Subject: Power supply for workshops that keep rearranging

Hello,

We fit out workshops where machines move several times a year, and each move now means new cable. We want busbar trunking: straight lengths joined end to end, with a plug-in tap-off box for hand tools. We expect to buy 4,000 sets a year, each one length and one box.

The run is three-phase with neutral and earth, 160 A, 690 V, to IEC 61439-6, withstanding 5.5 kA for one second. Joined up it must reach IP52. Halls reach 35 °C and the housing must stay below 55 °C. Our roof brackets grip a section 150 mm wide and 62 mm high. Lengths travel in a van with a 2.7 m bay and may weigh 20 kg. One fitter should close a joint from outside with two hand tools, and warm runs must not strain themselves.

Both broad faces need connection points, never more than 1 m apart along a face. Neighbouring boxes must be able to stand open together.

The box serves 400/230 V runs. It needs two CEE 7/3 sockets with 16 A and 30 mA protection, using ordinary modular devices for 35 mm rail that can be reset without exposing wiring. It must go on and off while the run is live, but never with its own circuit connected. Earth connects first and leaves last, and no finger may reach live metal at an unused point. The box may weigh 5 kg and stand 125 mm off the trunking with nothing plugged in. It may hang underneath, and people tug cords with 80 N.

A set should leave your works at no more than €260. Your trade is light sheet metal, so please remember that moulds and dies are bought in and must pay back within two years, and that assembly is by hand.

Regards,
Purchasing, workshop installations

---

**Five bars in 150 by 62**

The brackets fix the outside, so I start with what fits inside. With 1 mm sheet I have 148 by 60 mm for five conductors, and 690 V wants 8 mm of air. Bars 25 mm wide laid flat need 125 mm, plus four gaps of 8: 157 mm, too much. On edge they fit easily. I set them at 23 mm pitch, which leaves 19 mm between faces.

Copper or aluminium is a cost question. A 4 x 25 mm aluminium bar with round edges has 97 mm². Copper of equal resistance needs about 53 mm², but five such bars weigh 5.3 kg against 2.9 kg, at a much higher price per kilo. The €260 decides for tinned aluminium 6101. The tightest section is at two 3 mm anchor-pin holes: 97 - 24 = 73 mm², or 2.2 A/mm².

A bar of 2,216 mm has about 0.72 milliohm. Three of them at 160 A lose 55 W cold and about 64 W warm. Over 0.9 m² of painted housing, at about 7 W/m²K, that is a rise of 10 K.

The group sits 11.5 mm off centre, so a length turned end for end can't mate. The housing is two roll-formed shells, closed by lock seams along the sides. The section stays constant, and the outlet windows are punched in the coil first. A welded tube would leave no way to lay in eight outlets.

The van limits length. A 2,120 mm housing, with bars out at one end and the joint cover at the other, measures 2,403 mm. Joined pitch is 2,250 mm.

**A joint for one fitter**

Bolting each pole separately means at least five bolts, most of them buried between live bars. Instead I stack everything on one M12 bolt: insulator, copper plate, bar, copper plate, five times over. One force passes through every contact. At 25 Nm it is about 25 / (0.2 x 0.012) = 10.4 kN, and three conical washers keep it up as the plastic settles.

The plates are 3 mm silvered copper with flared ends, and silicone rings hold each slack pair apart while the next bars slide in. A glass-epoxy sleeve insulates the bolt. Insulators are pressed from BMC, a thermoset, because they carry the clamping force warm for years.

Bar ends stand 34 mm apart around the 16 mm sleeve. A bar 40 K warmer grows 2.0 mm and its housing 0.25 mm, so about 1.8 mm must slide in the joint. Anchor pins with 2 mm of float each way stop the bars from walking.

Folded covers close the joint above and below. The lower one comes fitted and the upper one follows once the bars are in. The fitter needs an 18 mm torque wrench and a 3 mm key.

**Plugging on to a live run**

Each face gets four outlets at 500 mm, the two faces staggered by 250. An outlet has five slots, 22 x 9 mm. Open slots would keep out a finger but not a dropped screw, so a spring slide covers them. A pointed plastic blade under the box reaches 52 mm below its floor, about 16 mm ahead of the first contact, and wedges the slide 10.5 mm aside. It runs into a blind well, so its own slot doesn't open into the bars' chamber. The earth jaw touches 4 mm before the live ones.

Supports, plates and slides are needed 32,000 times a year each, which spreads each mould over 64,000 pieces in two years. Glass-filled PBT stands next to the bars, and polycarbonate forms the outer plate.

**Connected only when shut, removable only when open**

A separate isolator with a mechanical interlock would work, but it costs another device and a linkage. I let the lid do both jobs. Its grip block carries two copper links that bridge pickup jaws and load clips only when the lid is shut. The same block, 97.6 mm wide, then stands between two clamp tails 98 mm apart, so the clamps can't be swung. Opening the lid breaks both poles and frees the clamps.

On each side a 6 mm shaft turns a clamp and a rear hook together. The four hooks catch the housing's seam directly below their shafts, so load doesn't turn them open. A tug of 80 N at a plug, some 190 mm off centre, puts 80 x (190 + 68) / 140 = 147 N on the near pair. The worse hook takes about three quarters, plus some weight: roughly 125 N. That bends its glass-filled polyamide neck to below 10 MPa. Even tripled at the inside corner, it stays far under the roughly 100 MPa that the moist material bears.

Breaker and residual-current device stand on a rail under a clear flap. Their toggles reach 90.5 mm above the floor's underside, which sets the lid at 96. Sockets in the lid would add their own height and swing with their plugs, so they go on the side wall.

**Making and building it**

At 4,000 a year the lid, rear wall and lid stop don't justify dies; they are laser-cut and folded. The body is turret-punched. The end wall gets a die, which also half-shears its two knockouts. Contact plates (40,000 a year), jaws and clips come from progressive dies. Foam seals need only steel-rule dies. Devices, sockets, rail, lock, screws and clinch hardware are bought.

Outlets are built first: support, slide, spring, plate, then heat-staking. They go into the lower shell with end combs and pinned bars. A copper strap bonds the earth bar to the housing. Upper outlets, combs and shell follow, the seams are rolled, and the stacked joint slides on. In the box, the contact carrier goes in before the shafts, then rail, sockets and wiring. The lid is riveted on after that, the red catch follows, and the lock is pressed in last.

**Against the brief**

- Bracket section: met, 150 x 62 mm. Van: met, 2,403 mm.
- Mass: about 16 kg a length from its sections and about 4 kg for the box. Both are inside their limits by estimate; to be weighed.
- 160 A and housing below 55 °C: about 45 °C calculated; to be tested.
- 690 V: the smallest air gap is 8.25 mm, with the slack joint resting on its insulators. Tolerances can use up the 0.25 mm above 8, so this isn't shown until they are summed; lower humps on the contact plates would add room. The rest of IEC 61439-6 is to be tested.
- 5.5 kA for one second: the bars heat by about 50 K, more at the pin holes. To be tested, with the forces.
- IP52: not shown. The slides and outlet plates aren't gasketed, so dust and drips can enter an unused upper outlet. Sealed caps and plate gaskets have to be designed, then tested with both covers on.
- Joint tools: met, two. Expansion: 1.8 mm of growth and 2 mm of float use nearly all of the roughly 4 mm before a bar meets its soft ring. Slip is in doubt: at a friction of 0.2 a bar slides only at 2 x 0.2 x 10.4 = 4.2 kN. Whether it bows first has to be worked out; if so, the joint needs less clamping force or the run an expansion piece.
- Connection points: spacing met, 500 mm apart and 750 across a joint.
- Neighbouring boxes open: met. An open lid reaches 428 mm from its outlet, and the next box on that face starts at 458. The lid never passes its own box's floor, so boxes back to back can stand open too.
- Box on either face: met. The seam is folded to one side. Its far face lies 1 mm beyond the middle plane for upper outlets but 2 mm for lower ones, so the hooks catch at 2.5; at 1.5 they would lack 0.5 mm on lower outlets. Lower outlets latch with 0.5 mm of play, upper ones with 1.5 mm. With the run turned over, a box hanging from an upper outlet opens its 2.5 mm gasket gap to 4 mm, all that a 4 mm foam would fill, so the outlet gasket is 5 mm thick and squeezed to half when the box is seated. The live jaws still grip the bars 4 mm from their edges. Two boxes back to back have 1 mm between their legs, which are 5 mm deep along the run; legs of 8 mm would overlap by 2 mm.
- Hanging and cord pull: to be tested. The hooks' necks hold by calculation.
- Height off the trunking: met, 111 mm to the top of the red catch.
- Sockets, protection and reset: met, with two CEE 7/3 sockets, a B16 breaker and a 30 mA device, reset through the flap while the window frame covers the terminals.
- **On and off only when disconnected: missed with a tool running.** The lid interlock, whose strength is to be tested, frees the box only once both links are open. But the links break in air and aren't meant for switching load. With a tool running they would arc close to the hand, so the lid needs a slide that lets it open or shut only while the breaker's toggle is off; that adds a part to the €260. How the slide follows the toggle and bars the lid has to be worked out.
- Earth first and last: met, by 4 mm when the box is square and by more than 1 mm at the tilt that the blade's play allows.
- **Fingers at unused points: missed at the free end of a run,** met at the outlets. The slide has no latch, though, so a tool can push it open. The free end of a run has bare bar ends. Those ends are live, so an insulating cap that only a tool can remove has to be designed and delivered for every run. How it seals on the housing's waisted section and how the cover nuts hold it has to be worked out.
- €260: not costed. Aluminium bars, one bolt, no isolator and few large dies serve it. Nor is the two-year payback of moulds and dies shown; it needs tool prices.

The model that follows still lacks the breaker slide, the end cap, and the outlets' sealed caps and plate gaskets. I won't release it until all of them are in.

design.py (build123d, millimetres) builds the pieces and their assembly, and ends with product, the parts list, where each made piece names the folder of its shop programs. Its other words: bodies: what moves as one, the first standing still; joins: how the copies of a body hold; joints: a tree, each at 0 in the pose drawn; after: joints that move first; holds_by: the pair that keeps a setting, or hand, or load; stops: copies that meet at the end of a range; followers: pushed along until they touch; springs: their two ends; order: each copy with the way it comes from, and how far; show: about six seconds of the product at work; stands: false if it is held, hung or bolted down; mounted: what a wall, door or bench holds; comes_out: pulls right out; beside: lies by the product; window: a spring in windows of both bodies; limbs: a latch, tab or flap that bends as part of its piece; carries: the load of its use; yearly: how many are made in a year; spec: the ratings, loads, sizes and flows of such a product; turn: leaves its place by turning; aside: pushed off its place meanwhile; tools: tool points with their payload; harnesses: wires and cables with their ends, holds and runs, cut to length. Part 1 of 2:

FILE: design.py
"""Busbar trunking length, 160 A 690 V, with its single-bolt joint and a two-socket tap-off box."""
from functools import cache
from math import atan, cos, pi, radians, tan

from build123d import *


DRAFT = 0.6
UP = (Align.CENTER, Align.CENTER, Align.MIN)
DOWN = (Align.CENTER, Align.CENTER, Align.MAX)
SIDES = (-1, 1)

# Housing. Heights count from the trunking's middle plane.
LENGTH, HALF_W, HALF_H, SHEET = 2120, 75, 31, 1
AXIS_Z = HALF_H + 4.25  # on the heads of the cover screws
INSIDE = HALF_H - SHEET
WAIST, BEAD, BEVEL, HEM = 68, 8.5, 1.5, 4
COVER_HOLE_X, COMB_X, TRAY_HOLE_X, HOLE_Y = 20, 38, 73, 36
CLINCH = {4: (5.4, 7.9, 2), 5: (6.4, 8.7, 2)}  # hole, body, height

# Bars
PITCH, BAR_T, BAR_H, BAR_OUT = 23, 4, 25, 48  # section and overhang
POLES = [(n - 1.5) * PITCH for n in range(5)]  # L1, L2, L3, N, PE
LIVE, PE_Y = POLES[:4], POLES[4]
ANCHOR_D, ANCHOR_Z, BAR_FLOAT, TOOTH_T = 3, 8, 2, 4  # a loaded bar outgrows the housing by its float
BOND_X, BOND_W, BOND_T, BOND_Y = 100, 20, 2, 46

# Outlets
TOP_OUTLETS = [185 + 500 * n for n in range(4)]  # those of the lower face lie 250 further on
PAD_L, PAD_W, PAD_TOP, WALL = 56, 128, 33.5, 2
DECK, DECK_T, SUPPORT_L, SUPPORT_W, COMB_L = 28, 2.5, 72, 133, 26
JAW_X, SLOT_L, SLOT_W = 3, 22, 9
BLADE_X, BLADE_Y, BLADE_T, BLADE_W, BLADE_L = -17, 46, 4.2, 14, 52
STAKE_D, PLATE_STAKES = 3, [(31 * a, 46 * b) for a in SIDES for b in SIDES]
SHUTTER_W, SHUTTER_T, STROKE, OVERTRAVEL = PAD_L - 2 * WALL - 0.6, 3, 10.5, 0.5
SPRING_X, SPRING_Y, SPRING_L, SPRING_D, SPRING_WIRE, SPRING_COILS, SPRING_FREE = 20, -19, 36, 3, 0.4, 44, 44

# Joint
JOINT_X = -65
COVER_X, COVER_Y, COVER_T, COVER_LIP = (-235, 65), HALF_W + 1, 1.5, 16
CHEEK_X, CHEEK_L, CHEEK_T, CHEEK_RIM, CHEEK_HOLES, CHEEK_HOLE_Z = -67, 125, 1.5, 12, 23, -22
CHEEK_SEAL_T, COVER_SEAL_W, COVER_SEAL_T = 6, 14, 2
INSULATOR_L, INSULATOR_H = 124, 52
PLATE_L, PLATE_H, HUMP_L, HUMP_H, CONTACT_T, THRUST_T, NUT_T = 94, 28, 30, 46, 3, 12, 12
CONTACT_HUMP_H = 42  # 8 of air to the cover when the slack stack lies on its horns
FLARE_L, FLARE, RING_BORE, RING_CORD = 8, 15, 15.5, 4.5
POLE_T = BAR_T + 2 * CONTACT_T
STACK = (POLES[0] + POLE_T / 2 - PITCH, PE_Y + POLE_T / 2)
SLEEVE_D, SLEEVE_WALL, SLEEVE_L = 16, 1.75, 111.5
DISCS, DISC_D, DISC_BORE, DISC_T, DISC_CONE, WASHER_T, WAVE_T = 3, 29, 13, 3, 0.95, 2.5, 0.5
DISC_H = DISC_T + DISC_CONE
WASHER_Y = COVER_Y + DISCS * DISC_H

# Box. Sizes count from the middle of its outlet and the underside of its floor.
BOX_X, BOX_Z = TOP_OUTLETS[1], 36
BODY_X, BODY_Y, BODY_H = (-37, 281), 91, 91.5
END_X, END_T, END_FLANGE, LEG_GAP, LEG_FLANGE, LEG_L = (-34, 278), 1.5, 16, 2 * HALF_W + 1.6, 5, 53  # boxes back to back have 1 between their legs
KNOCKOUT_D, KNOCKOUT_SHEAR, KNOCKOUT_X, KNOCKOUT_Y, KNOCKOUT_Z = 32.4, 0.7, 241, 62, 29  # for M32 glands
SIDE_KNOCKOUT_D = 25.4  # for M25 glands, which the skirts clear
LID_X, LID_Y, LID_Z = (-42, 284), 93, 96
CEILING = LID_Z - SHEET
PIVOT_X, PIVOT_Z, LID_OPEN, LOCK_X, LOCK_D = 270, 41, 110, -17, 10
LOCK_SHANK, TONGUE_Y, STOP_W, STOP_H = 4, 2.5, 60, 70
PIVOT_D, SHOULDER_D, SHOULDER_L, PIVOT_HEAD_D, PIVOT_HEAD_H = 4, 5.5, 2.4, 8, 1.6
GRIP_X, GRIP_L, GRIP_W, GRIP_Z = 34, 30, 92, 72
WINDOW_X, WINDOW_L, WINDOW_W = 175, 84, 152
FLAP_X, FLAP_T, FLAP_OPEN = 140, 3.5, 145
FLAP_EDGE, FLAP_ARM, FLAP_ARM_W = WINDOW_X + WINDOW_L / 2 - 0.6, 28, 2.7
FLAP_Z, LEDGE_Z = CEILING - FLAP_T / 2, CEILING - FLAP_T - 2.2
FRAME_L, WELL_L, WELL_W, WELL_Z = 114, 56, 142, 81
LID_GASKET_T, GASKET_T, GASKET_W, SEAL_T = 5, 5, 4, 3  # unsqueezed; all foam is soft EPDM, 15 kPa at most at 40% squeeze
MOUTH_Y, MOUTH_L, MOUTH_W = 8, 26, 108  # where the jaws leave the floor
CATCH_X, CATCH_W, CATCH_T, CATCH_RIVETS = 57, 26, 3, (18, 38)
SOCKETS, SOCKET_Z, SOCKET_W, SOCKET_H, SPACER_L, SOCKET_HOLES, PORT_D = (72, 149), 29, 56, 52, 32, 38, 32
SPACER_T, SOCKET_FLANGE, SOCKET_BACK, SOCKET_HINGE = 2.5, 4, 24, (0, 26, 8)
SOCKET_GASKET_T, SPACER_FOOT = 2, 1.6  # free and squeezed
RAIL_X, RAIL_Z, RAIL_H, RAIL_HOLE_Y, MODULE, DEVICES = 172, 8, 7.5, 79.5, 18, (9, -27)
DEVICE_H, TERMINAL_Z, TOGGLE_Z = 85, 24, 65
BASE_Z, CAP_Z, CAP_TOP, CARRIER_X, CARRIER_L, CARRIER_W = 3.5, 6, 59, 21, 86, 176
CARRIER_HOLES = [(0, 79 * s) for s in SIDES] + [(56, -54), (56, 46)]  # the rear screws stand clear of the live tabs
CARRIER_STAKES, CELL_W = [(-16, 0), (57, 0)], 10.2
FED = (LIVE[0], LIVE[3])  # L1 and N; a box for L2 or L3 has its contacts in that cell
GRIP_STUDS = [(18, 58 * s) for s in SIDES]
FRAME_STUDS = [(WINDOW_X + 51 * a, 60 * b) for a in SIDES for b in SIDES]
EARTH_STUDS, LID_EARTH, RING_T = [(100, 54), (240, -60)], (238, 60), 0.8
LOAD_X, LEAF_W, LEAF_T, LEAF_R, LEAF_Y, LEAF_TIP, JAW_L, JAW_TOP, TAB_Z, TAB_L = 32, 12, 1, 2, 3.8, 3.8, 20, 26, 12, 10
JAW_TIP = 4  # the jaws' flares are as wide as the outlet's slots let pass
KNIFE_T, KNIFE_Z, KNIFE_H, KNIFE_X, KNIFE_L = 2, 41, 30, (JAW_X + LOAD_X) / 2, LOAD_X - JAW_X + LEAF_W
TUB_X = (KNIFE_X - KNIFE_L / 2 - 3, GRIP_X + GRIP_L / 2 + 2.5)
CLAMP_X, CLAMP_Y, CLAMP_W, CLAMP_OPEN, HOOK_PLAY = 32, 72, 14, 9, 1.5  # on upper outlets; the seam leaves 0.5 on lower ones
TAIL_H = 86  # an unlatched clamp stops the lid with its links well clear of the contacts
HOOK_X = 200  # the rear hooks stand behind the second socket
SHAFT_D, CLAMP_PIN_D, HUB_R, SHANK = 6, 2.5, 6, (3.8, 12)
SHAFT_Z = SHEET + SHAFT_D / 2
SADDLE_L, SADDLE_H, SADDLE_SCREW = 16, 9.5, 9
SADDLES = [x + ((CLAMP_W + SADDLE_L) / 2 + 0.2) * s for x, s in zip((CLAMP_X, HOOK_X), SIDES)]
SHAFT_X = (CLAMP_X - 23, HOOK_X + 23)
CLAMP_SPRING_Y, CLAMP_SPRING_L, CLAMP_SPRING_D, CLAMP_SPRING_WIRE = 61, 18.5, 7, 0.8


def pad(length, width, z0, z1, at=((0, 0),), r=0, mode=Mode.ADD, taper=DRAFT):
    """A moulded block or pocket that narrows from z0 to z1; round if it has no width."""
    foot = Plane((0, 0, z0), (1, 0, 0), (0, 0, z1 - z0))
    with BuildPart() as block:
        with BuildSketch(foot):
            if not width:
                Circle(length / 2)
            elif r:
                RectangleRounded(length, width, r)
            else:
                Rectangle(length, width)
        extrude(amount=abs(z1 - z0))
        if taper:
            draft(block.faces().filter_by(Axis.Z, reverse=True), foot, taper)
    with Locations(*at):
        add(block.part, mode=mode)


def cut(length, width, z0, z1, at=((0, 0),), r=0, taper=0):
    """A hole or window from z0 to z1."""
    pad(length, width, z0, z1, at, r, Mode.SUBTRACT, taper)


def blend(part, *heights, r=0.8):
    """Rounds a moulding's inside corners at these heights."""
    level = [edge for z in heights for edge in part.edges().filter_by(Plane.XY).filter_by_position(Axis.Z, z - 0.01, z + 0.01)]
    fillet([edge for edge in level if edge.is_interior], r)


def stakes(at, z0, z1, staked):
    """Studs through a piece that lies from z0 to z1, as moulded or with their heat-staked heads."""
    head_d, head_h = 1.5 * STAKE_D, 1.2 if z1 > z0 else -1.2
    pad(STAKE_D, 0, z0, z1 if staked else z1 + head_h * (head_d / STAKE_D) ** 2, at)
    if staked:
        pad(head_d, 0, z1, z1 + head_h, at)


def strip(points, t, r):
    """The section of a bent sheet along its middle line, with the inside radius r."""
    points, normal = [Vector(p) for p in points], Vector(0, 0, t / 2)
    with BuildSketch() as section:
        with BuildLine():
            for line in (points, points[::-1]):  # out along one face, back along the other
                ways = [(b - a).normalized() for a, b in zip(line, line[1:])]
                last = line[0] + ways[0].cross(normal)
                for corner, a, b in zip(line[1:], ways, ways[1:]):
                    setback = (r + t / 2) * (a - b).length / (a + b).length
                    flat = Line(last, corner - a * setback + a.cross(normal))
                    last = corner + b * setback + b.cross(normal)
                    TangentArc(flat @ 1, last, tangent=a)
                Polyline(last, line[-1] + ways[-1].cross(normal), line[-1] - ways[-1].cross(normal))
        make_face()
    return section.sketch


def both_ends(x, ys=(-HOLE_Y, HOLE_Y)):
    return [(u, y) for u in (x, LENGTH - x) for y in ys]


# ---------------------------------------------------------------- trunking

def shell_line(edge):
    """The middle line of a shell's section; edge is the outer end of its seam."""
    y, z, waist = HALF_W - SHEET / 2, HALF_H - SHEET / 2, WAIST - SHEET / 2
    half = [(WAIST, z), (y, z - BEVEL), (y, z - BEAD), (waist, z - BEAD - (y - waist)), (waist, SHEET / 2), *edge]
    return [(-u, v) for u, v in reversed(half)] + half


SEAM_Y = HALF_W - 1.5 * SHEET
PLAIN_EDGE = [(SEAM_Y, SHEET / 2)]
OPEN_LIP = [(HALF_W, SHEET / 2), (HALF_W, -HEM - SHEET * (1 + pi / 4))]
SHELL_WINDOW = (PAD_L + 0.6, PAD_W + 0.6, 2)


def cover_nuts(lower):
    """The lower shell's far end has a second row, for the long end of the next length's cover."""
    return both_ends(COVER_HOLE_X) + [(TRAY_HOLE_X, HOLE_Y * s) for s in SIDES] * lower


def shell_holes(lower):
    """(x, y, d) for the cover nuts, the comb screws and, in the lower shell, the earth strap."""
    rows = ((cover_nuts(lower), CLINCH[5][0]), (both_ends(COVER_HOLE_X, [0]), 4), (both_ends(COMB_X), 4.5), ([(LENGTH - BOND_X, BOND_Y)] * lower, 5.5))
    return [(x, y, d) for places, d in rows for x, y in places]


def shell(edge, lower):
    with BuildPart() as part:
        extrude(Plane.YZ * strip(shell_line(edge), SHEET, SHEET), LENGTH, dir=(1, 0, 0))
        with BuildSketch(Plane.XY.offset(DECK)):
            with Locations(*[(x, 0) for x in TOP_OUTLETS]):
                RectangleRounded(*SHELL_WINDOW)
            for x, y, d in shell_holes(lower):
                with Locations((x, y)):
                    Circle(d / 2)
        extrude(amount=HALF_H - DECK, mode=Mode.SUBTRACT)
    return part.part


def make_upper_shell():
    return shell(PLAIN_EDGE, False)


def make_lower_shell():
    """Its lips are rolled shut over the upper shell's flanges: a lock seam."""
    with BuildPart() as part:
        add(shell(PLAIN_EDGE, True))
        with BuildSketch(Plane.YZ):
            with Locations((SEAM_Y, -SHEET / 2)):
                Circle(1.5 * SHEET)
                Circle(SHEET / 2, mode=Mode.SUBTRACT)
            split(bisect_by=Plane.YZ.offset(SEAM_Y))
            with Locations((SEAM_Y - HEM / 2, -1.5 * SHEET)):
                Rectangle(HEM, SHEET)
            mirror(about=Plane.YZ)
        extrude(amount=LENGTH, dir=(1, 0, 0))
    return part.part


def make_bar(earth=False):
    with BuildPart() as part:
        with BuildSketch(Plane.YZ.offset(-BAR_OUT)):
            SlotOverall(BAR_H, BAR_T, rotation=90)  # the round edges lead the jaws on
        extrude(amount=LENGTH + 2 * BAR_OUT)
        with Locations(*[Pos(COMB_X, 0, ANCHOR_Z * s) * Rot(90, 0, 0) for s in SIDES]):
            Hole(ANCHOR_D / 2, BAR_T)
        if earth:
            with Locations(Pos(BOND_X, 0, 0) * Rot(90, 0, 0)):
                Hole(5.5 / 2, BAR_T)
    return part.part


def make_earth_bar():
    return make_bar(earth=True)


def make_earth_strap():
    y, z = PE_Y - BAR_T / 2 - BOND_T / 2, BOND_T / 2 - INSIDE
    with BuildPart() as part:
        extrude(Plane.YZ * strip([(BOND_Y - 7, z), (y, z), (y, 9)], BOND_T, BOND_T), BOND_W / 2, both=True)
        with Locations((0, BOND_Y, z), Pos(0, y, 0) * Rot(90, 0, 0)):
            Hole(CLINCH[5][0] / 2, BOND_T)
    return part.part


BLADE_SLOT, AT_BLADE = (BLADE_T + 0.8, BLADE_W + 0.6), [(BLADE_X, BLADE_Y)]


def cut_jaw_slots(z0, z1):
    cut(SLOT_L, SLOT_W, z0, z1, [(JAW_X, y) for y in POLES], r=0.5)


def make_bar_support():
    """The guide blade enters a blind well, so that its slot doesn't open into the bars' chamber."""
    under, floor = DECK - DECK_T, BOX_Z - BLADE_L - 1
    with BuildPart() as part:
        pad(3, SUPPORT_W - 2, under, -INSIDE, [(21.5 * s, 0) for s in SIDES])  # combs
        cut(60, BAR_T + 1.2, -INSIDE, BAR_H / 2, [(0, y) for y in POLES], taper=DRAFT)
        pad(43, 1.8, under, 0, [(0, y - PITCH / 2) for y in LIVE])  # barriers between the jaws
        pad(BLADE_SLOT[0] + 4, BLADE_SLOT[1] + 3, under, floor - WALL, AT_BLADE)
        pad(SUPPORT_L, SUPPORT_W, under, INSIDE, r=1)
        blend(part, under)
        cut(SUPPORT_L - 2 * WALL, SUPPORT_W, DECK, INSIDE)
        pad(SPRING_D, 3, DECK, DECK + SHUTTER_T, [(SPRING_X, SPRING_Y - 1.5)], taper=0)  # spring tang
        cut_jaw_slots(under, DECK)
        cut(*BLADE_SLOT, DECK, floor, AT_BLADE, taper=DRAFT)
        cut(STAKE_D + 0.2, 0, under, DECK, PLATE_STAKES)
    return part.part


def make_outlet_plate(staked=True):
    with BuildPart() as part:
        pad(SUPPORT_L - 2 * WALL - 0.4, SUPPORT_W, DECK, INSIDE, r=1)  # flange under the shell
        pad(PAD_L, PAD_W, DECK, PAD_TOP, r=2)
        chamfer(part.edges().group_by(Axis.Z)[-1], 1)  # leads it into the shell's window
        cut(PAD_L - 2 * WALL, PAD_W - 2 * WALL + 0.2, DECK, PAD_TOP - WALL, taper=DRAFT)
        cut_jaw_slots(PAD_TOP - WALL, PAD_TOP)
        cut(*BLADE_SLOT, PAD_TOP - WALL, PAD_TOP, AT_BLADE)
        cut(BLADE_SLOT[0] + 2.2, BLADE_SLOT[1] + 2.2, PAD_TOP, PAD_TOP - WALL, AT_BLADE, taper=35)  # funnel
        stakes(PLATE_STAKES, DECK, DECK - DECK_T, staked)  # hold the outlet together
    return part.part


def make_shutter():
    """Drawn shut. Its end covers the earth slot."""
    end = PAD_W / 2 - WALL
    travel, driven = STROKE + OVERTRAVEL, BLADE_Y - BLADE_W / 2 + STROKE
    with BuildPart() as part:
        with BuildSketch(Plane.XY.offset(DECK)):
            with Locations((0, travel / 2)):
                RectangleRounded(SHUTTER_W, 2 * end - travel + 0.1, 1)
            with Locations(*[(JAW_X, y + STROKE) for y in LIVE]):
                RectangleRounded(SLOT_L, SLOT_W + 0.6, 0.5, mode=Mode.SUBTRACT)
            with Locations((BLADE_X, driven)):  # the edge that the guide blade drives
                RectangleRounded(BLADE_T + 1.4, end, 0.5, align=(Align.CENTER, Align.MIN), mode=Mode.SUBTRACT)
            with Locations((SPRING_X, SPRING_Y + SPRING_L)):
                Rectangle(SPRING_D + 0.6, SPRING_L + 4, align=(Align.CENTER, Align.MAX), mode=Mode.SUBTRACT)
        extrude(amount=SHUTTER_T)
        with BuildSketch(Plane.YZ.offset(BLADE_X)):
            Polygon((driven - 1.5, DECK + SHUTTER_T), (driven + 0.75, DECK), (driven + 0.75, DECK + SHUTTER_T), align=None)
        extrude(amount=BLADE_T / 2 + 0.7, both=True, mode=Mode.SUBTRACT)  # bevelled to the blade's ramp
    return part.part


def tube(d, wall, length):
    with BuildPart() as part:
        Cylinder(d / 2, length, align=UP)
        Hole(d / 2 - wall)
    return part.part


def make_shutter_spring():  # coil springs are drawn as their envelopes
    return tube(SPRING_D, SPRING_WIRE, SPRING_L)


def make_open_shutter_spring():
    return tube(SPRING_D, SPRING_WIRE, SPRING_L - STROKE)


def make_end_comb():
    """Half of an end support. The bars' anchor pins float between its two rows of teeth, near their roots."""
    floor, bosses = BAR_H / 2, [(0, HOLE_Y * s) for s in SIDES]
    with BuildPart() as part:
        pad(TOOTH_T, SUPPORT_W - 2, floor, 0, [(((ANCHOR_D + TOOTH_T) / 2 + BAR_FLOAT) * s, 0) for s in SIDES])
        pad(COMB_L, SUPPORT_W, floor, INSIDE, r=2)
        cut(COMB_L - 6, SUPPORT_W - 6, INSIDE, floor + 3, r=1.5, taper=DRAFT)
        pad(9, 0, floor, INSIDE, bosses)
        pad(COMB_L - 3, 2.4, floor, INSIDE, bosses + [(0, y) for y in POLES[1:3]])  # cross ribs
        blend(part, floor, floor + 3)
        cut(20, BAR_T + 0.6, 0, floor, [(0, y) for y in POLES], taper=DRAFT)
        cut(3.5, 0, INSIDE, floor + 3, bosses, taper=DRAFT)
    return part.part


# ---------------------------------------------------------------- joint

COVER_RIB = (sum(COVER_X) / 2, COVER_X[1] - COVER_X[0] - 10, 3, 1.5)  # middle, length, width, depth


def make_flange_cover(formed=True):
    y, z = COVER_Y + COVER_T / 2, -HALF_H - COVER_T / 2
    line = [(-y, COVER_LIP - HALF_H), (-y, z), (y, z), (y, COVER_LIP - HALF_H)]
    middle, length, width, height = COVER_RIB
    with BuildPart() as part:
        extrude(Plane.YZ.offset(COVER_X[0]) * strip(line, COVER_T, COVER_T), COVER_X[1] - COVER_X[0], dir=(1, 0, 0))
        screws, heads = (COVER_HOLE_X, 2 * JOINT_X - COVER_HOLE_X, 2 * JOINT_X - TRAY_HOLE_X), (COMB_X, 2 * JOINT_X - COMB_X)
        for d, rows in ((5.5, screws), (9, heads)):  # the comb screws' heads pass through
            cut(d, 0, z - COVER_T, -HALF_H, [(x, HOLE_Y * s) for x in rows for s in SIDES])
        with Locations(*[Pos(CHEEK_X + CHEEK_HOLES * s, 0, CHEEK_HOLE_Z) * Rot(90, 0, 0) for s in SIDES]):
            Hole(4.5 / 2)
        for face, mode in ((-HALF_H - COVER_T, Mode.ADD), (-HALF_H, Mode.SUBTRACT)) * formed:
            pad(length + 2 * height, width + 2 * height, face, face - height, [(middle, 0)], mode=mode, taper=45)
    return part.part


def cheek(bolt_hole):
    """Outer face on z = 0, rims toward +z, y upward in the joint. The next housing butts on its outer rim."""
    x, y, z, foot = (CHEEK_L - CHEEK_T) / 2, HALF_H - CHEEK_T / 2, CHEEK_T / 2, COVER_T - HALF_H
    with BuildPart() as part:
        ends = strip([(-x, CHEEK_RIM), (-x, z), (x, z), (x, CHEEK_RIM)], CHEEK_T, CHEEK_T)
        extrude(Plane.XZ.offset(-foot) * ends, HALF_H - 2 * CHEEK_T - foot, dir=(0, 1, 0))
        extrude(Plane.YZ * strip([(0, z), (y, z), (y, CHEEK_RIM)], CHEEK_T, CHEEK_T), CHEEK_L / 2 - 2 * CHEEK_T, both=True)
        cut(CLINCH[4][0], 0, 0, CHEEK_T, [(CHEEK_HOLES * s, CHEEK_HOLE_Z) for s in SIDES])
        if bolt_hole:
            cut(12.5, 0, 0, CHEEK_T, [(JOINT_X - CHEEK_X, 0)])
    return part.part


def make_front_cheek():
    return cheek(False)


def make_bolt_cheek():
    return cheek(True)


def make_cheek_seal():
    """Between a cheek's inner rim and the end of the housing."""
    with BuildPart() as part:
        pad(2 * HALF_H, CHEEK_RIM, 0, CHEEK_SEAL_T, r=COVER_T, taper=0)
    return part.part


def make_cover_seal():
    """Across a cover, against the end of a housing."""
    with BuildPart() as part:
        pad(COVER_SEAL_W, 2 * (COVER_Y - CHEEK_RIM), 0, COVER_SEAL_T, r=1, taper=0)
    return part.part


def joint_outline(hump=HUMP_H):
    """The hump makes up for the section that the bolt hole takes, and keys into the insulator."""
    with BuildSketch() as outline:
        Rectangle(PLATE_L, PLATE_H)
        Rectangle(HUMP_L, hump)
        fillet(outline.vertices(), 2)
    return outline.sketch


def joint_plate(thickness, hole):
    with BuildPart() as part:
        extrude(joint_outline(), thickness)
        Hole(hole / 2)
    return part.part


def make_contact_plate():
    """Its flared ends lead the bars in."""
    x, z = PLATE_L / 2 + 1.5, CONTACT_T / 2
    tip, rise = x + FLARE_L, FLARE_L * tan(radians(FLARE))
    with BuildPart() as part:
        extrude(joint_outline(CONTACT_HUMP_H), CONTACT_T)
        extrude(Plane.XZ * strip([(-tip, z + rise), (-x, z), (x, z), (tip, z + rise)], CONTACT_T, CONTACT_T), PLATE_H / 2, both=True)
        Hole(SLEEVE_D / 2 + 0.2)
    return part.part


def make_thrust_plate():
    return joint_plate(THRUST_T, 12.5)


def make_nut_plate():
    return joint_plate(NUT_T, 12)


def make_joint_insulator():
    face, rim_l, rim_h = (PITCH - POLE_T) / 2, 40, 9
    with BuildPart() as part:
        with BuildSketch():
            Rectangle(INSULATOR_L, INSULATOR_H)
            with GridLocations(INSULATOR_L - 7, 0, 2, 1):
                Rectangle(7, INSULATOR_H + 7)  # horns that keep the stack level between the covers
        extrude(amount=2, taper=1)
        extrude(offset(joint_outline(), 0.5, mode=Mode.PRIVATE), face, taper=1)
        rims = [(a * (HUMP_L + rim_l + 0.4) / 2, b * (PLATE_H + rim_h + 0.2) / 2) for a in SIDES for b in SIDES]
        pad(rim_l, rim_h, 0, face + CONTACT_T - 0.5, rims, r=2, taper=1)  # hold the plates by their long edges
        cut(SLEEVE_D + 0.5, 0, face, 0, taper=1)
        mirror(about=Plane.XY)
    return part.part


def make_bolt_sleeve():
    return tube(SLEEVE_D, SLEEVE_WALL, SLEEVE_L)


# ---------------------------------------------------------------- box: steel

def knockouts(plane, places, d, t):
    """Discs sheared part of the way in from the outer face."""
    for level, mode in ((0, Mode.SUBTRACT), (-t, Mode.ADD)):
        with BuildSketch(plane.offset(level)) as discs:
            with Locations(*places):
                Circle(d / 2)
        extrude(discs.sketch, -KNOCKOUT_SHEAR * t, mode=mode)


def make_box_body(formed=True):
    y, z = BODY_Y - SHEET / 2, SHEET / 2
    with BuildPart() as part:
        channel = strip([(-y, BODY_H), (-y, z), (y, z), (y, BODY_H)], SHEET, SHEET)
        extrude(Plane.YZ.offset(BODY_X[0]) * channel, BODY_X[1] - BODY_X[0], dir=(1, 0, 0))
        cut(2 * (END_X[0] + END_T - BODY_X[0]), 2 * BODY_Y, 0, 3, [(x, 0) for x in BODY_X])  # the end walls pass the floor
        cut(2 * (END_X[0] + LEG_FLANGE + 0.5 - BODY_X[0]), 6, 0, 5, [(x, BODY_Y * s) for x in BODY_X for s in SIDES])  # and so do their legs
        cut(MOUTH_L, MOUTH_W + 2, 0, SHEET, [(JAW_X, MOUTH_Y)])
        cut(10, 20, 0, SHEET, AT_BLADE)
        cut(CLAMP_W + 1, 19.5, 0, SHEET, [(x, (CLAMP_Y + SHANK[0]) * s) for x in (CLAMP_X, HOOK_X) for s in SIDES])
        cut(CLINCH[4][0], 0, 0, SHEET, CARRIER_HOLES + [(x, (CLAMP_Y + SADDLE_SCREW) * s) for x in SADDLES for s in SIDES])
        cut(7.1, 0, 0, SHEET, [(RAIL_X, RAIL_HOLE_Y * s) for s in SIDES])
        cut(4, 0, 0, SHEET, EARTH_STUDS)
        with BuildSketch(Plane.XZ.offset(BODY_Y)):
            with Locations(*[(x, SOCKET_Z) for x in SOCKETS]):
                Circle(PORT_D / 2 + 0.2)
                with GridLocations(SOCKET_HOLES, SOCKET_HOLES, 2, 2):
                    Circle(CLINCH[4][0] / 2)
        with BuildSketch(Plane.XZ.offset(SHEET - BODY_Y)):
            with Locations(*[(CATCH_X, h) for h in CATCH_RIVETS]):
                Circle(3.1 / 2)
        extrude(amount=-SHEET, mode=Mode.SUBTRACT)
        with Locations(Pos(PIVOT_X, 0, PIVOT_Z) * Rot(90, 0, 0)):
            Hole(PIVOT_D / 2 + 0.05)
        for s in SIDES * formed:
            knockouts(Plane((KNOCKOUT_X, BODY_Y * s, KNOCKOUT_Z), z_dir=(0, s, 0)), [(0, 0)], SIDE_KNOCKOUT_D, SHEET)
    return part.part


@cache
def make_end_wall(formed=True):
    """Outer face on x = 0. The legs straddle the trunking and guard the jaws."""
    half, x = BODY_Y - SHEET, END_T / 2
    y, z, lock = half - END_T / 2, BODY_H - END_T / 2, LOCK_X - END_X[0]
    with BuildPart() as part:
        sides = strip([(END_FLANGE, -y), (x, -y), (x, y), (END_FLANGE, y)], END_T, END_T)
        extrude(Plane.XY.offset(-LEG_L) * sides, LEG_L + BODY_H - 2 * END_T, dir=(0, 0, 1))
        cut(2 * END_FLANGE, LEG_GAP, -LEG_L, HALF_H - BOX_Z)
        cut(2 * END_FLANGE, LEG_GAP + 6, -LEG_L, 6 - LEG_L, taper=30)  # lead-in
        cut(2 * (END_FLANGE - LEG_FLANGE), 2 * BODY_Y, -LEG_L, 3, [(END_FLANGE, 0)])
        extrude(Plane.XZ * strip([(x, HALF_H - BOX_Z), (x, z), (lock + 8.5, z)], END_T, END_T), half - 2 * END_T, both=True)
        cut(LOCK_D + TONGUE_Y + 1, LOCK_SHANK + 2.5, BODY_H - END_T, BODY_H, [(lock - TONGUE_Y / 2, 0)])  # keyhole of the lid lock
        with Locations(Pos(END_X[1] - PIVOT_X, 0, PIVOT_Z) * Rot(90, 0, 0)):
            Hole(PIVOT_D / 2 + 0.05)
        if formed:
            knockouts(Plane((0, 0, KNOCKOUT_Z), (0, 1, 0), (-1, 0, 0)), [(KNOCKOUT_Y * s, 0) for s in SIDES], KNOCKOUT_D, END_T)
    return part.part


def make_rear_wall():
    """Without knockouts, since the lid swings down over it."""
    return make_end_wall(formed=False)


def make_lid():
    front, rear = LID_X[0] + 2 * SHEET, LID_X[1] - 2 * SHEET
    y, z, brow, ear = LID_Y - SHEET / 2, LID_Z - SHEET / 2, LID_Z - 19, PIVOT_Z - 7
    with BuildPart() as part:
        extrude(Plane.YZ.offset(front) * strip([(-y, ear), (-y, z), (y, z), (y, ear)], SHEET, SHEET), rear - front, dir=(1, 0, 0))
        with BuildSketch(Plane.XZ):  # the skirts deepen toward the pivots and clear the knockouts
            Polygon((front, ear), (KNOCKOUT_X, ear), (KNOCKOUT_X, 44), (36, 52), (7, 68), (front, brow), align=None)
            with Locations((KNOCKOUT_X, ear)):
                Circle(19)
        extrude(amount=LID_Y, both=True, mode=Mode.SUBTRACT)
        with BuildSketch(Plane.XZ):  # room for the sockets
            with Locations((sum(SOCKETS) / 2 + 7, 50)):
                Trapezoid(170, 20, 65)
        extrude(amount=LID_Y, mode=Mode.SUBTRACT)
        a, b = LID_X[0] + SHEET / 2, LID_X[1] - SHEET / 2
        extrude(Plane.XZ * strip([(a, brow), (a, z), (b, z), (b, brow)], SHEET, SHEET), LID_Y - 2 * SHEET, both=True)
        cut(GRIP_L, GRIP_W, CEILING, LID_Z, [(GRIP_X, 0)], r=2)
        cut(WINDOW_L, WINDOW_W, CEILING, LID_Z, [(WINDOW_X, 0)], r=0.5)
        cut(4, 0, CEILING, LID_Z, GRIP_STUDS + FRAME_STUDS + [LID_EARTH])
        cut(LOCK_D, 0, CEILING, LID_Z, [(LOCK_X, 0)])
        with Locations(Pos(PIVOT_X, 0, PIVOT_Z) * Rot(90, 0, 0)):
            Hole(SHOULDER_D / 2 + 0.15)
        eyes = LID_Z - 7.5  # to hang it for coating, and for sealing wire
        with Locations(Pos(rear - 19, 0, eyes) * Rot(90, 0, 0), *[Pos(0, (LID_Y - 7) * s, eyes) * Rot(0, 90, 0) for s in SIDES]):
            Hole(2)
    return part.part


def make_lid_stop():
    """A channel on the rear wall. The open lid's rear skirt lies on its two noses."""
    opened = Pos(PIVOT_X, PIVOT_Z) * Rot(0, 0, -LID_OPEN) * Pos(-PIVOT_X, -PIVOT_Z)
    nose, throat = ((opened * Pos(LID_X[1], LID_Z - down)).position for down in (1, 24))
    x, y = END_X[1] + END_T / 2, STOP_W / 2
    with BuildPart() as part:
        extrude(strip([(nose.X, -y), (x, -y), (x, y), (nose.X, y)], END_T, END_T), STOP_H, dir=(0, 0, 1))
        with BuildSketch(Plane.XZ):
            Polygon(nose, (nose.X, STOP_H), (END_X[1] + 9, STOP_H), throat, align=None)
        extrude(amount=STOP_W, both=True, mode=Mode.SUBTRACT)
    return part.part


def make_pivot_rivet(riveted=True):
    """A shoulder rivet; z = 0 on the side wall."""
    grip, tail_d, tail_h = SHEET + END_T, 6, 1.6
    with BuildPart() as part:
        with Locations((0, 0, SHOULDER_L)):
            Cylinder(PIVOT_HEAD_D / 2, PIVOT_HEAD_H, align=UP)
        chamfer(part.edges().group_by(Axis.Z)[-1], 0.6)
        Cylinder(SHOULDER_D / 2, SHOULDER_L, align=UP)
        Cylinder(PIVOT_D / 2, grip if riveted else grip + tail_h * (tail_d / PIVOT_D) ** 2, align=DOWN)
        if riveted:
            with Locations((0, 0, -grip)):
                Cylinder(tail_d / 2, tail_h, align=DOWN)
    return part.part


# ---------------------------------------------------------------- box: contacts

def leaf_line(side, root, touch, grips, tip):
    """A leaf that leans in from its root to where it touches a blade of thickness grips, with a flared lead-in."""
    way = 1 if touch > root else -1
    kink, crown, flare = root + 4 * way, (grips + LEAF_T) / 2, radians(30)
    lean = atan((LEAF_Y - crown) / abs(touch - kink))
    y = crown - (LEAF_R + LEAF_T / 2) * (cos((flare - lean) / 2) / cos((flare + lean) / 2) - 1)
    return [(LEAF_Y * side, root), (LEAF_Y * side, kink), (y * side, touch), (tip * side, touch + (tip - y) / tan(flare) * way)]


def contact(leaves, tab):
    """A channel with pairs of sprung leaves and, if wired, a tab that its lead is welded to."""
    back, front = (LEAF_T - JAW_L) / 2, JAW_L / 2
    with BuildPart() as part:
        channel = strip([(front, -LEAF_Y), (back, -LEAF_Y), (back, LEAF_Y), (front, LEAF_Y)], LEAF_T, LEAF_R)
        extrude(Plane.XY.offset(BASE_Z) * channel, JAW_TOP - BASE_Z, dir=(0, 0, 1))
        for leaf in leaves:
            for side in SIDES:
                extrude(Plane.YZ * strip(leaf_line(side, *leaf), LEAF_T, LEAF_R), LEAF_W / 2, both=True)
        if tab:
            with Locations((front + TAB_L / 2, -LEAF_Y, TAB_Z)):
                Box(TAB_L, LEAF_T, 6)
    return part.part


ON_KNIFE = (JAW_TOP, KNIFE_Z + 6, KNIFE_T, LEAF_TIP)
ON_BAR = (BASE_Z, 7 - BOX_Z, BAR_T, JAW_TIP)
ON_EARTH_BAR = (BASE_Z, 3 - BOX_Z, BAR_T, JAW_TIP)  # 4 ahead of the live jaws


def make_pickup_jaw():
    return contact([ON_BAR, ON_KNIFE], False)


def make_load_clip():
    return contact([ON_KNIFE], True)


def make_earth_jaw():
    return contact([ON_EARTH_BAR], True)


def make_isolator_link():
    with BuildPart() as part:
        with BuildSketch(Plane.XZ):
            with Locations((KNIFE_X, KNIFE_Z + KNIFE_H / 2)):
                RectangleRounded(KNIFE_L, KNIFE_H, 1.5)
            with Locations(*[(KNIFE_X + KNIFE_L / 3 * s, KNIFE_Z + KNIFE_H - 5) for s in SIDES]):
                Circle(2, mode=Mode.SUBTRACT)  # keys into the grip block
        extrude(amount=KNIFE_T / 2, both=True)
    return part.part


def cut_shaft_room():
    """The carrier's corners give way to the clamps' shafts."""
    length, width = 2 * (CARRIER_L - SHAFT_X[0] + 1.5), CARRIER_W - 2 * (CLAMP_Y - HUB_R - 0.9)
    cut(length, width, SHEET, TAB_Z, [(CARRIER_L, CARRIER_W / 2 * s) for s in SIDES])


def make_carrier_base(staked=True):
    """Carries the contacts; its pointed guide blade wedges the shutter open ahead of them."""
    tip, edge, back = -BLADE_L, BLADE_Y - BLADE_W / 2, BLADE_Y + BLADE_W / 2
    with BuildPart() as part:
        pad(BLADE_T, BLADE_W + 0.1, SHEET, tip, AT_BLADE)
        chamfer(part.edges().group_by(Axis.Z)[0].filter_by(Axis.Y), 0.9)
        with BuildSketch(Plane.YZ.offset(BLADE_X)):
            Polygon((edge, tip), (edge + 11, tip), (edge, tip + 16), align=None)
            Polygon((back - 2, tip), (back, tip), (back, tip + 4), align=None)
        extrude(amount=BLADE_T, both=True, mode=Mode.SUBTRACT)
        pad(CARRIER_L, CARRIER_W, SHEET, BASE_Z, [(CARRIER_X, 0)], r=3)
        blend(part, SHEET)
        fins = (JAW_X + JAW_L / 2 + 1.1, LOAD_X - JAW_L / 2 - 1.1)
        pad(2, CELL_W - 1.4, BASE_Z, JAW_TOP + 4, [(x, y) for x in fins for y in LIVE])
        cut(LEAF_W + 0.4, 2 * LEAF_Y + LEAF_T + 0.4, SHEET, BASE_Z, [(JAW_X, y) for y in (*FED, PE_Y)])
        cut_shaft_room()
        cut(4.5, 0, SHEET, BASE_Z, CARRIER_HOLES)
        stakes(CARRIER_STAKES, BASE_Z, CAP_Z, staked)
    return part.part


def cap_rooms(wall=0):
    """The cap's hollows, or their outsides. A step holds each contact down, and a chimney keeps fingers off it."""
    live = [(KNIFE_X, y) for y in LIVE]
    tabs = [(x + (JAW_L + TAB_L) / 2, y - LEAF_Y) for x, y in zip([LOAD_X] * 4 + [JAW_X], POLES)]
    with BuildPart() as rooms:
        pad(LOAD_X - JAW_X + JAW_L + 0.8 + 2 * wall, CELL_W + 2 * wall, BASE_Z, JAW_TOP + 0.1 + wall, live, r=wall)
        pad(KNIFE_L + 4 + 2 * wall, CELL_W + 2 * wall, BASE_Z, CAP_TOP - WALL + wall, live, r=wall)
        pad(JAW_L + 0.8 + 2 * wall, CELL_W + 2 * wall, BASE_Z, JAW_TOP + 0.1 + wall, [(JAW_X, PE_Y)], r=wall)
        if not wall:
            pad(TAB_L + 2, 2, BASE_Z, TAB_Z + 4, tabs)
    return rooms.part


def make_carrier_cap():
    with BuildPart() as part:
        pad(CARRIER_L, CARRIER_W, BASE_Z, CAP_Z, [(CARRIER_X, 0)], r=3)
        add(cap_rooms(WALL))
        blend(part, CAP_Z)
        add(cap_rooms(), mode=Mode.SUBTRACT)
        cut(KNIFE_L + 5, KNIFE_T + 5, CAP_TOP, CAP_TOP - WALL, [(KNIFE_X, y) for y in LIVE], taper=30)  # funnels
        cut_shaft_room()
        pad(4.4, 0, CAP_Z, CAP_Z + 4, [(CLAMP_X, CLAMP_SPRING_Y * s) for s in SIDES])  # spring spigots
        cut(STAKE_D + 0.2, 0, BASE_Z, CAP_Z, CARRIER_STAKES)
        cut(4.5, 0, BASE_Z, CAP_Z, CARRIER_HOLES)
    return part.part


def hook(top, core_top):
    """Pivot along z; x points outward and y up. It takes the seam right under the pivot, so that the load can't
    turn it open. Its lug rides on the housing's bead and keeps it open, and the lid with it, until the box is seated."""
    catch, tip = -BOX_Z - SHEET - SHAFT_Z - HOOK_PLAY, WAIST + 1.5 - CLAMP_Y
    (inner, outer), heel = SHANK, SHEET - SHAFT_Z  # the heel stops it on the box floor
    a, b = inner + 2.7, outer - 2.7  # cored out between two flanges
    with BuildPart() as part:
        with BuildSketch() as profile:
            Polygon((tip, catch), (tip, catch - 2), (6, catch - 11), (outer, catch - 11), (outer, heel), (outer + 4, heel), (outer + 4, 0),
                    *top, (-HUB_R, -2), (-3.5, -5.5), (inner, -7), (inner, -22), (-0.3, -26), (-0.3, -30), (inner, -34), (inner, catch), align=None)
            fillet(profile.vertices(), 0.6)
        extrude(amount=CLAMP_W / 2)
        draft(part.faces().filter_by(Axis.Z, reverse=True), Plane.XY, DRAFT)
        with BuildSketch(Plane.XY.offset(CLAMP_W / 2)) as cores:
            Polygon((a, -23), (2, -28), (a, -33), (a, catch - 2.7), (1, catch - 2.7), (7, catch - 8.3), (b, catch - 8.3), *core_top, align=None)
            fillet(cores.vertices(), 0.8)
        extrude(amount=1.7 - CLAMP_W / 2, taper=1, mode=Mode.SUBTRACT)
        cut(SHAFT_D + 0.1, 0, 0, CLAMP_W / 2)
        mirror(about=Plane.XY)
    return part.part


def pin_hole():
    with BuildPart() as hole:
        with BuildSketch():
            Polygon((-HUB_R - 1, 0), (HUB_R + 1, 0), (HUB_R + 0.25, CLAMP_PIN_D / 2), (-HUB_R - 1, CLAMP_PIN_D / 2), align=None)
        revolve(axis=Axis.X)
    return hole.part


@cache
def make_clamp(drilled=True):
    """A hook with a deep ribbed tail, which the shut lid's grip block bars."""
    seat, tail = CAP_Z + CLAMP_SPRING_L - SHAFT_Z, GRIP_W / 2 + 3 - CLAMP_Y
    with BuildPart() as part:
        add(hook([(SHANK[1], 0), (8, seat), (tail + 6, TAIL_H), (tail + 2, TAIL_H), (tail, TAIL_H - 6), (tail, 65), (-15.5, seat), (-HUB_R, seat)],
                 [(9.3, 0), (5.3, seat - 0.5), (tail + 5, TAIL_H - 4), (tail + 2.7, TAIL_H - 4), (tail + 2.7, 65), (-13, seat + 3), (-3, seat + 3), (-3, 6), (3, 6), (6.5, 2)]))
        with Locations(Pos(CLAMP_SPRING_Y - CLAMP_Y, seat, 0) * Rot(90, 0, 0)):
            Cylinder(2.2, 5)  # spring spigot
        if drilled:
            add(pin_hole(), mode=Mode.SUBTRACT)
    return part.part


@cache
def make_rear_hook(drilled=True):
    with BuildPart() as part:
        add(hook([(SHANK[1], 0), (10.5, 3.5), (3, HUB_R), (-3, HUB_R), (-HUB_R, 3)], [(9.3, 1.5), (6.5, 1.5)]))
        if drilled:
            add(pin_hole(), mode=Mode.SUBTRACT)
    return part.part


def make_clamp_shaft():
    """Turns a clamp and its rear hook as one."""
    with BuildPart() as part:
        with BuildSketch(Plane.YZ.offset(SHAFT_X[0])):
            Circle(SHAFT_D / 2)
        extrude(amount=SHAFT_X[1] - SHAFT_X[0])
        with Locations(*[Pos(x, 0, 0) * Rot(90, 0, 0) for x in (CLAMP_X, HOOK_X)]):
            Hole(CLAMP_PIN_D / 2)
    return part.part


@cache
def make_shaft_saddle():
    """z = 0 on the box floor, which closes the bearing; y points outward."""
    slot, screw = SHAFT_D + 0.2, [(0, SADDLE_SCREW)]
    with BuildPart() as part:
        pad(SADDLE_L, 2 * HUB_R, 0, SADDLE_H, r=1)
        pad(11, 0, 0, SADDLE_H, screw)
        with Locations(Pos(0, 0, SHAFT_D / 2) * Rot(0, 90, 0)):
            Cylinder(slot / 2, SADDLE_L, mode=Mode.SUBTRACT)
        cut(SADDLE_L, slot, 0, SHAFT_D / 2)
        cut(4.5, 0, SADDLE_H, 0, screw, taper=DRAFT)
    return part.part


@cache
def make_hook_seal():
    """Stuck under the floor, it hugs a hook's neck; y points outward from the shaft."""
    neck = [(0, SHANK[0])]
    with BuildPart() as part:
        pad(CLAMP_W + 8, 26, -SEAL_T, 0, neck, r=2, taper=0)
        cut(CLAMP_W - 0.4, 2 * (SHANK[1] - SHANK[0]), -SEAL_T, 0, neck, r=0.5)
    return part.part


def make_clamp_spring():
    return tube(CLAMP_SPRING_D, CLAMP_SPRING_WIRE, CLAMP_SPRING_L)


# ---------------------------------------------------------------- box: lid parts

def make_grip_block():
    """The finger recess. Underneath it carries the isolator's links and bars the clamps."""
    front, rear = TUB_X
    middle, hollow = [((front + rear) / 2, 0)], rear - front - GRIP_L - 7.5
    with BuildPart() as part:
        pad(rear - front + 3, GRIP_W + 40, CEILING, CEILING - 2.5, middle, r=4)
        pad(rear - front, GRIP_W + 5.6, CEILING, GRIP_Z, middle, r=3)
        pad(KNIFE_L + 4, KNIFE_T + 3.2, GRIP_Z, GRIP_Z - 11, [(KNIFE_X, y) for y in FED], r=1)
        cut(GRIP_L, GRIP_W, CEILING, GRIP_Z + 2.5, [(GRIP_X, 0)], r=2, taper=DRAFT)
        cut(hollow, GRIP_W, CEILING, GRIP_Z + 2.5, [(front + 2.5 + hollow / 2, 0)], r=2, taper=DRAFT)
        blend(part, GRIP_Z, GRIP_Z + 2.5, CEILING - 2.5)
        cut(4.5, 0, CEILING - 2.5, CEILING, GRIP_STUDS)
        with Locations(*[(0, y) for y in FED]):
            add(make_isolator_link(), mode=Mode.SUBTRACT)
    return part.part


def make_window_frame():
    """A well that covers the terminals; the window takes 45 mm device fronts as the lid swings."""
    middle, well, cradles = [(WINDOW_X + 1, 0)], [(RAIL_X, 0)], [(FLAP_X, (WINDOW_W / 2 + 2) * s) for s in SIDES]
    with BuildPart() as part:
        pad(FRAME_L, WINDOW_W + 15, CEILING, CEILING - WALL, [(WINDOW_X, 0)], r=4)
        pad(WINDOW_L + 6, WINDOW_W + 4, CEILING, LEDGE_Z - WALL, middle, r=2)
        pad(FLAP_T + 4, 9, CEILING, LEDGE_Z - 1, cradles, r=1)
        pad(WELL_L + 2 * WALL, WELL_W + 2 * WALL, LEDGE_Z, WELL_Z, well, r=4)
        cut(WINDOW_L + 2, WINDOW_W, CEILING, LEDGE_Z, middle, r=0.5, taper=DRAFT)
        cut(FLAP_T + 0.3, 5, CEILING, CEILING - FLAP_T - 0.2, cradles, taper=DRAFT)
        cut(WELL_L, WELL_W, LEDGE_Z, WELL_Z + WALL, well, r=2, taper=DRAFT)
        blend(part, WELL_Z + WALL, LEDGE_Z - WALL)
        cut(47.5, 4 * MODULE + 2.5, WELL_Z, WELL_Z + WALL, [(RAIL_X - 0.5, sum(DEVICES) / 2)])
        cut(4.5, 0, CEILING - WALL, CEILING, FRAME_STUDS)
    return part.part


def make_window_flap():
    low, reach = CEILING - FLAP_T, FLAP_EDGE - FLAP_X
    with BuildPart() as part:
        with BuildSketch(Plane.XY.offset(low)):
            with Locations((FLAP_X + reach / 2, 0)):
                Rectangle(reach, WINDOW_W - 1.2)
            with Locations((FLAP_EDGE - FLAP_ARM_W - 1.3, (8 - FLAP_ARM) / 2)):  # frees the catch arm
                SlotOverall(FLAP_ARM + 8, 2.6, rotation=90, mode=Mode.SUBTRACT)
            with Locations((FLAP_EDGE, 7)):
                Rectangle(2 * (FLAP_ARM_W + 2.6), 2, mode=Mode.SUBTRACT)
        extrude(amount=FLAP_T)
        with Locations(Pos(FLAP_X, 0, FLAP_Z) * Rot(90, 0, 0)):
            Cylinder(FLAP_T / 2, WINDOW_W + 8)  # pivots
        with BuildSketch(Plane.XZ):  # the barb snaps under the lid's edge
            Polygon((FLAP_EDGE, low), (FLAP_EDGE + 1.6, CEILING - 0.5), (FLAP_EDGE + 1.6, CEILING), (FLAP_EDGE, CEILING), align=None)
        extrude(amount=5, both=True)
        pad(2.2, FLAP_ARM + 14, CEILING, LID_Z + 2.5, [(FLAP_EDGE - 1.4, -7 - FLAP_ARM / 2)], r=0.8, taper=2)  # keeps the arm from sagging
        pad(2.4, 11, CEILING, LID_Z + 6, [(FLAP_EDGE - 1.4, 0)], r=1, taper=2)  # finger lug
    return part.part


def make_window_gasket():
    with BuildPart() as part:
        pad(WELL_L + 2 * SEAL_T, WELL_W + 2 * SEAL_T, LEDGE_Z, LEDGE_Z + SEAL_T, [(RAIL_X, 0)], r=4, taper=0)
        cut(WELL_L, WELL_W, LEDGE_Z, LEDGE_Z + SEAL_T, [(RAIL_X, 0)], r=2)
    return part.part


def make_outlet_gasket():
    """A narrow frame round the jaws and the guide blade."""
    front, rear = BLADE_X - 5, JAW_X + MOUTH_L / 2
    middle = [((front + rear) / 2, MOUTH_Y)]
    with BuildPart() as part:
        pad(rear - front + 2 * GASKET_W, MOUTH_W + 2 * GASKET_W, -GASKET_T, 0, middle, r=4, taper=0)
        cut(rear - front, MOUTH_W, -GASKET_T, 0, middle, r=2)
    return part.part


def make_lid_gasket():
    length, middle = BODY_X[1] - BODY_X[0], [(sum(BODY_X) / 2, 0)]
    with BuildPart() as part:
        pad(length, 2 * BODY_Y + 1.5, CEILING - LID_GASKET_T, CEILING, middle, r=1, taper=0)
        cut(length - 22, 2 * BODY_Y - 14, CEILING - LID_GASKET_T, CEILING, middle, r=2)
    return part.part


def make_lid_catch():
    """The red tab: z = 0 on the side wall, y up. Its barbs spring over the lid's edge."""
    x, outer, top, rivets = CATCH_W / 2, 2 * CATCH_T, LID_Z + 10, [(0, h) for h in CATCH_RIVETS]
    with BuildPart() as part:
        with BuildSketch(Plane.XY.offset(outer)) as outline:
            Polygon((-x, 10), (x, 10), (x, top - 5), (-x, top), align=None)
            fillet(outline.vertices(), 2)
        extrude(amount=-CATCH_T)
        pad(7, 0, CATCH_T, 0, rivets)
        cut(3.1, 0, 0, outer, rivets)
        with BuildSketch(Plane.YZ.offset(-8), Plane.YZ):
            Polygon((LID_Z, CATCH_T), (LID_Z + 0.05, -1), (LID_Z + 0.8, -1), (LID_Z + 7, CATCH_T), align=None)
        extrude(amount=1.2, both=True)
    return part.part


@cache
def make_socket_spacer():
    """z = 0 on the side wall. Its collar lines the hole that the wires pass."""
    holes, floor = [(a * SOCKET_HOLES / 2, b * SOCKET_HOLES / 2) for a in SIDES for b in SIDES], SPACER_FOOT + SPACER_T
    with BuildPart() as part:
        pad(SOCKET_W, SOCKET_H, SPACER_L, SPACER_FOOT, r=4, taper=1)
        pad(PORT_D, 0, SPACER_FOOT, -3)
        cut(SOCKET_W - 2 * WALL, SOCKET_H - 2 * SPACER_T, SPACER_L, floor, r=2, taper=1)
        pad(9.8, 0, floor, SPACER_L, holes)  # bosses under the socket's screws
        cut(PORT_D - 4, 0, floor, -3, taper=1)
        cut(5.2, 0, SPACER_L, 0, holes, taper=DRAFT)
    return part.part


@cache
def make_socket_gasket():
    with BuildPart() as part:
        pad(SOCKET_W + 2, SOCKET_H + 2, 0, SOCKET_GASKET_T, r=4, taper=0)
        Hole(PORT_D / 2 + 0.2)
        with GridLocations(SOCKET_HOLES, SOCKET_HOLES, 2, 2):
            Hole(4.5 / 2)
    return part.part


# ---------------------------------------------------------------- bought parts

@cache
def make_socket():
    """Side-earth socket to CEE 7/3: a well 39 x 17.5, for pins 4.8 at 19."""
    with BuildPart() as part:
        pad(SOCKET_W, SOCKET_H, 0, SOCKET_FLANGE, r=4, taper=0)
        pad(43, 0, -SOCKET_BACK, 17.5, taper=0)
        cut(39, 0, 0, 17.5)
        cut(5.5, 0, -20, 0, [(9.5 * s, 0) for s in SIDES])
        pad(4, 3.5, 0, 14, [(0, 18 * s) for s in SIDES], taper=0)  # earth clips
        with GridLocations(SOCKET_HOLES, SOCKET_HOLES, 2, 2):
            Hole(4.5 / 2)
        pad(26, 3, 0, SOCKET_HINGE[2], [(0, SOCKET_H / 2 - 1.5)], taper=0)
        with Locations(Pos(SOCKET_HINGE) * Rot(0, 90, 0)):
            Cylinder(3, 26)
            Cylinder(1, SOCKET_W - 6)
    return part.part


@cache
def make_socket_flap():
    with BuildPart() as part:
        pad(SOCKET_W + 2, SOCKET_H, SOCKET_FLANGE + 1, 20, r=4, taper=0)
        fillet(part.edges().group_by(Axis.Z)[-1], 2.5)
        pad(22, 10, 16, 19, [(0, -SOCKET_H / 2)], r=3, taper=0)  # finger tab
        cut(SOCKET_W - 2, SOCKET_H - 4, 0, 17.5, r=2)
        with Locations(Pos(SOCKET_HINGE) * Rot(0, 90, 0)):
            Cylinder(3, SOCKET_W - 6)
            Cylinder(1.1, SOCKET_W + 2, mode=Mode.SUBTRACT)
        cut(26.6, 10, 0, 12, [(0, SOCKET_H / 2)])
    return part.part

def make_rail():
    """Top-hat rail 35 x 7.5 to IEC 60715."""
    z = RAIL_H - 0.5
    with BuildPart() as part:
        extrude(Plane.XZ * strip([(-17.5, z), (-13, z), (-13, 0.5), (13, 0.5), (13, z), (17.5, z)], 1, 0.4), 86, both=True)
        with BuildSketch():
            with GridLocations(0, 25, 1, 7):
                SlotOverall(15, 5.3, rotation=90)
        extrude(amount=1, mode=Mode.SUBTRACT)
    return part.part


def cut_rail_foot(width):
    """For the 35 mm rail; z = 0 is the face of its lips."""
    cut(32, width, -5.5, 0)
    cut(35.2, width, -1.2, 0)


@cache
def make_device():
    """Two modules to DIN 43880."""
    with BuildPart() as part:
        pad(DEVICE_H, 2 * MODULE, -5.5, 44, r=0.5, taper=0)
        pad(45, 2 * MODULE, 44, 68, r=0.5, taper=0)
        cut_rail_foot(2 * MODULE)
        cut(16, 8, TERMINAL_Z - 4, TERMINAL_Z + 4, [(a * DEVICE_H / 2, b * MODULE / 2) for a in SIDES for b in SIDES])
        cut(7, 0, 38, 44, [(a * 34, b * MODULE / 2) for a in SIDES for b in SIDES])
        cut(14, MODULE + 12.4, TOGGLE_Z - 6, 68)
        with Locations(Pos(0, 0, TOGGLE_Z) * Rot(90, 0, 0)):
            Cylinder(1.5, 2 * MODULE - 2)
    return part.part


@cache
def make_toggle():
    with BuildPart() as part:
        Cylinder(4, MODULE + 12, rotation=(90, 0, 0))
        pad(4, 12, 0, 10, [(0, MODULE / 2 * s) for s in SIDES], r=1, taper=0)
        Cylinder(1.6, 2 * MODULE, rotation=(90, 0, 0), mode=Mode.SUBTRACT)
    return part.part


def make_lock_collar():
    """The press-in collar of the quarter-turn latch; z = 0 on the lid."""
    with BuildPart() as part:
        Cylinder(LOCK_D / 2 + 1, 0.6, align=UP)
        Cylinder(LOCK_D / 2 + 0.04, 4, align=DOWN)  # knurl drawn plain
        Hole(LOCK_SHANK / 2 + 0.05)
    return part.part
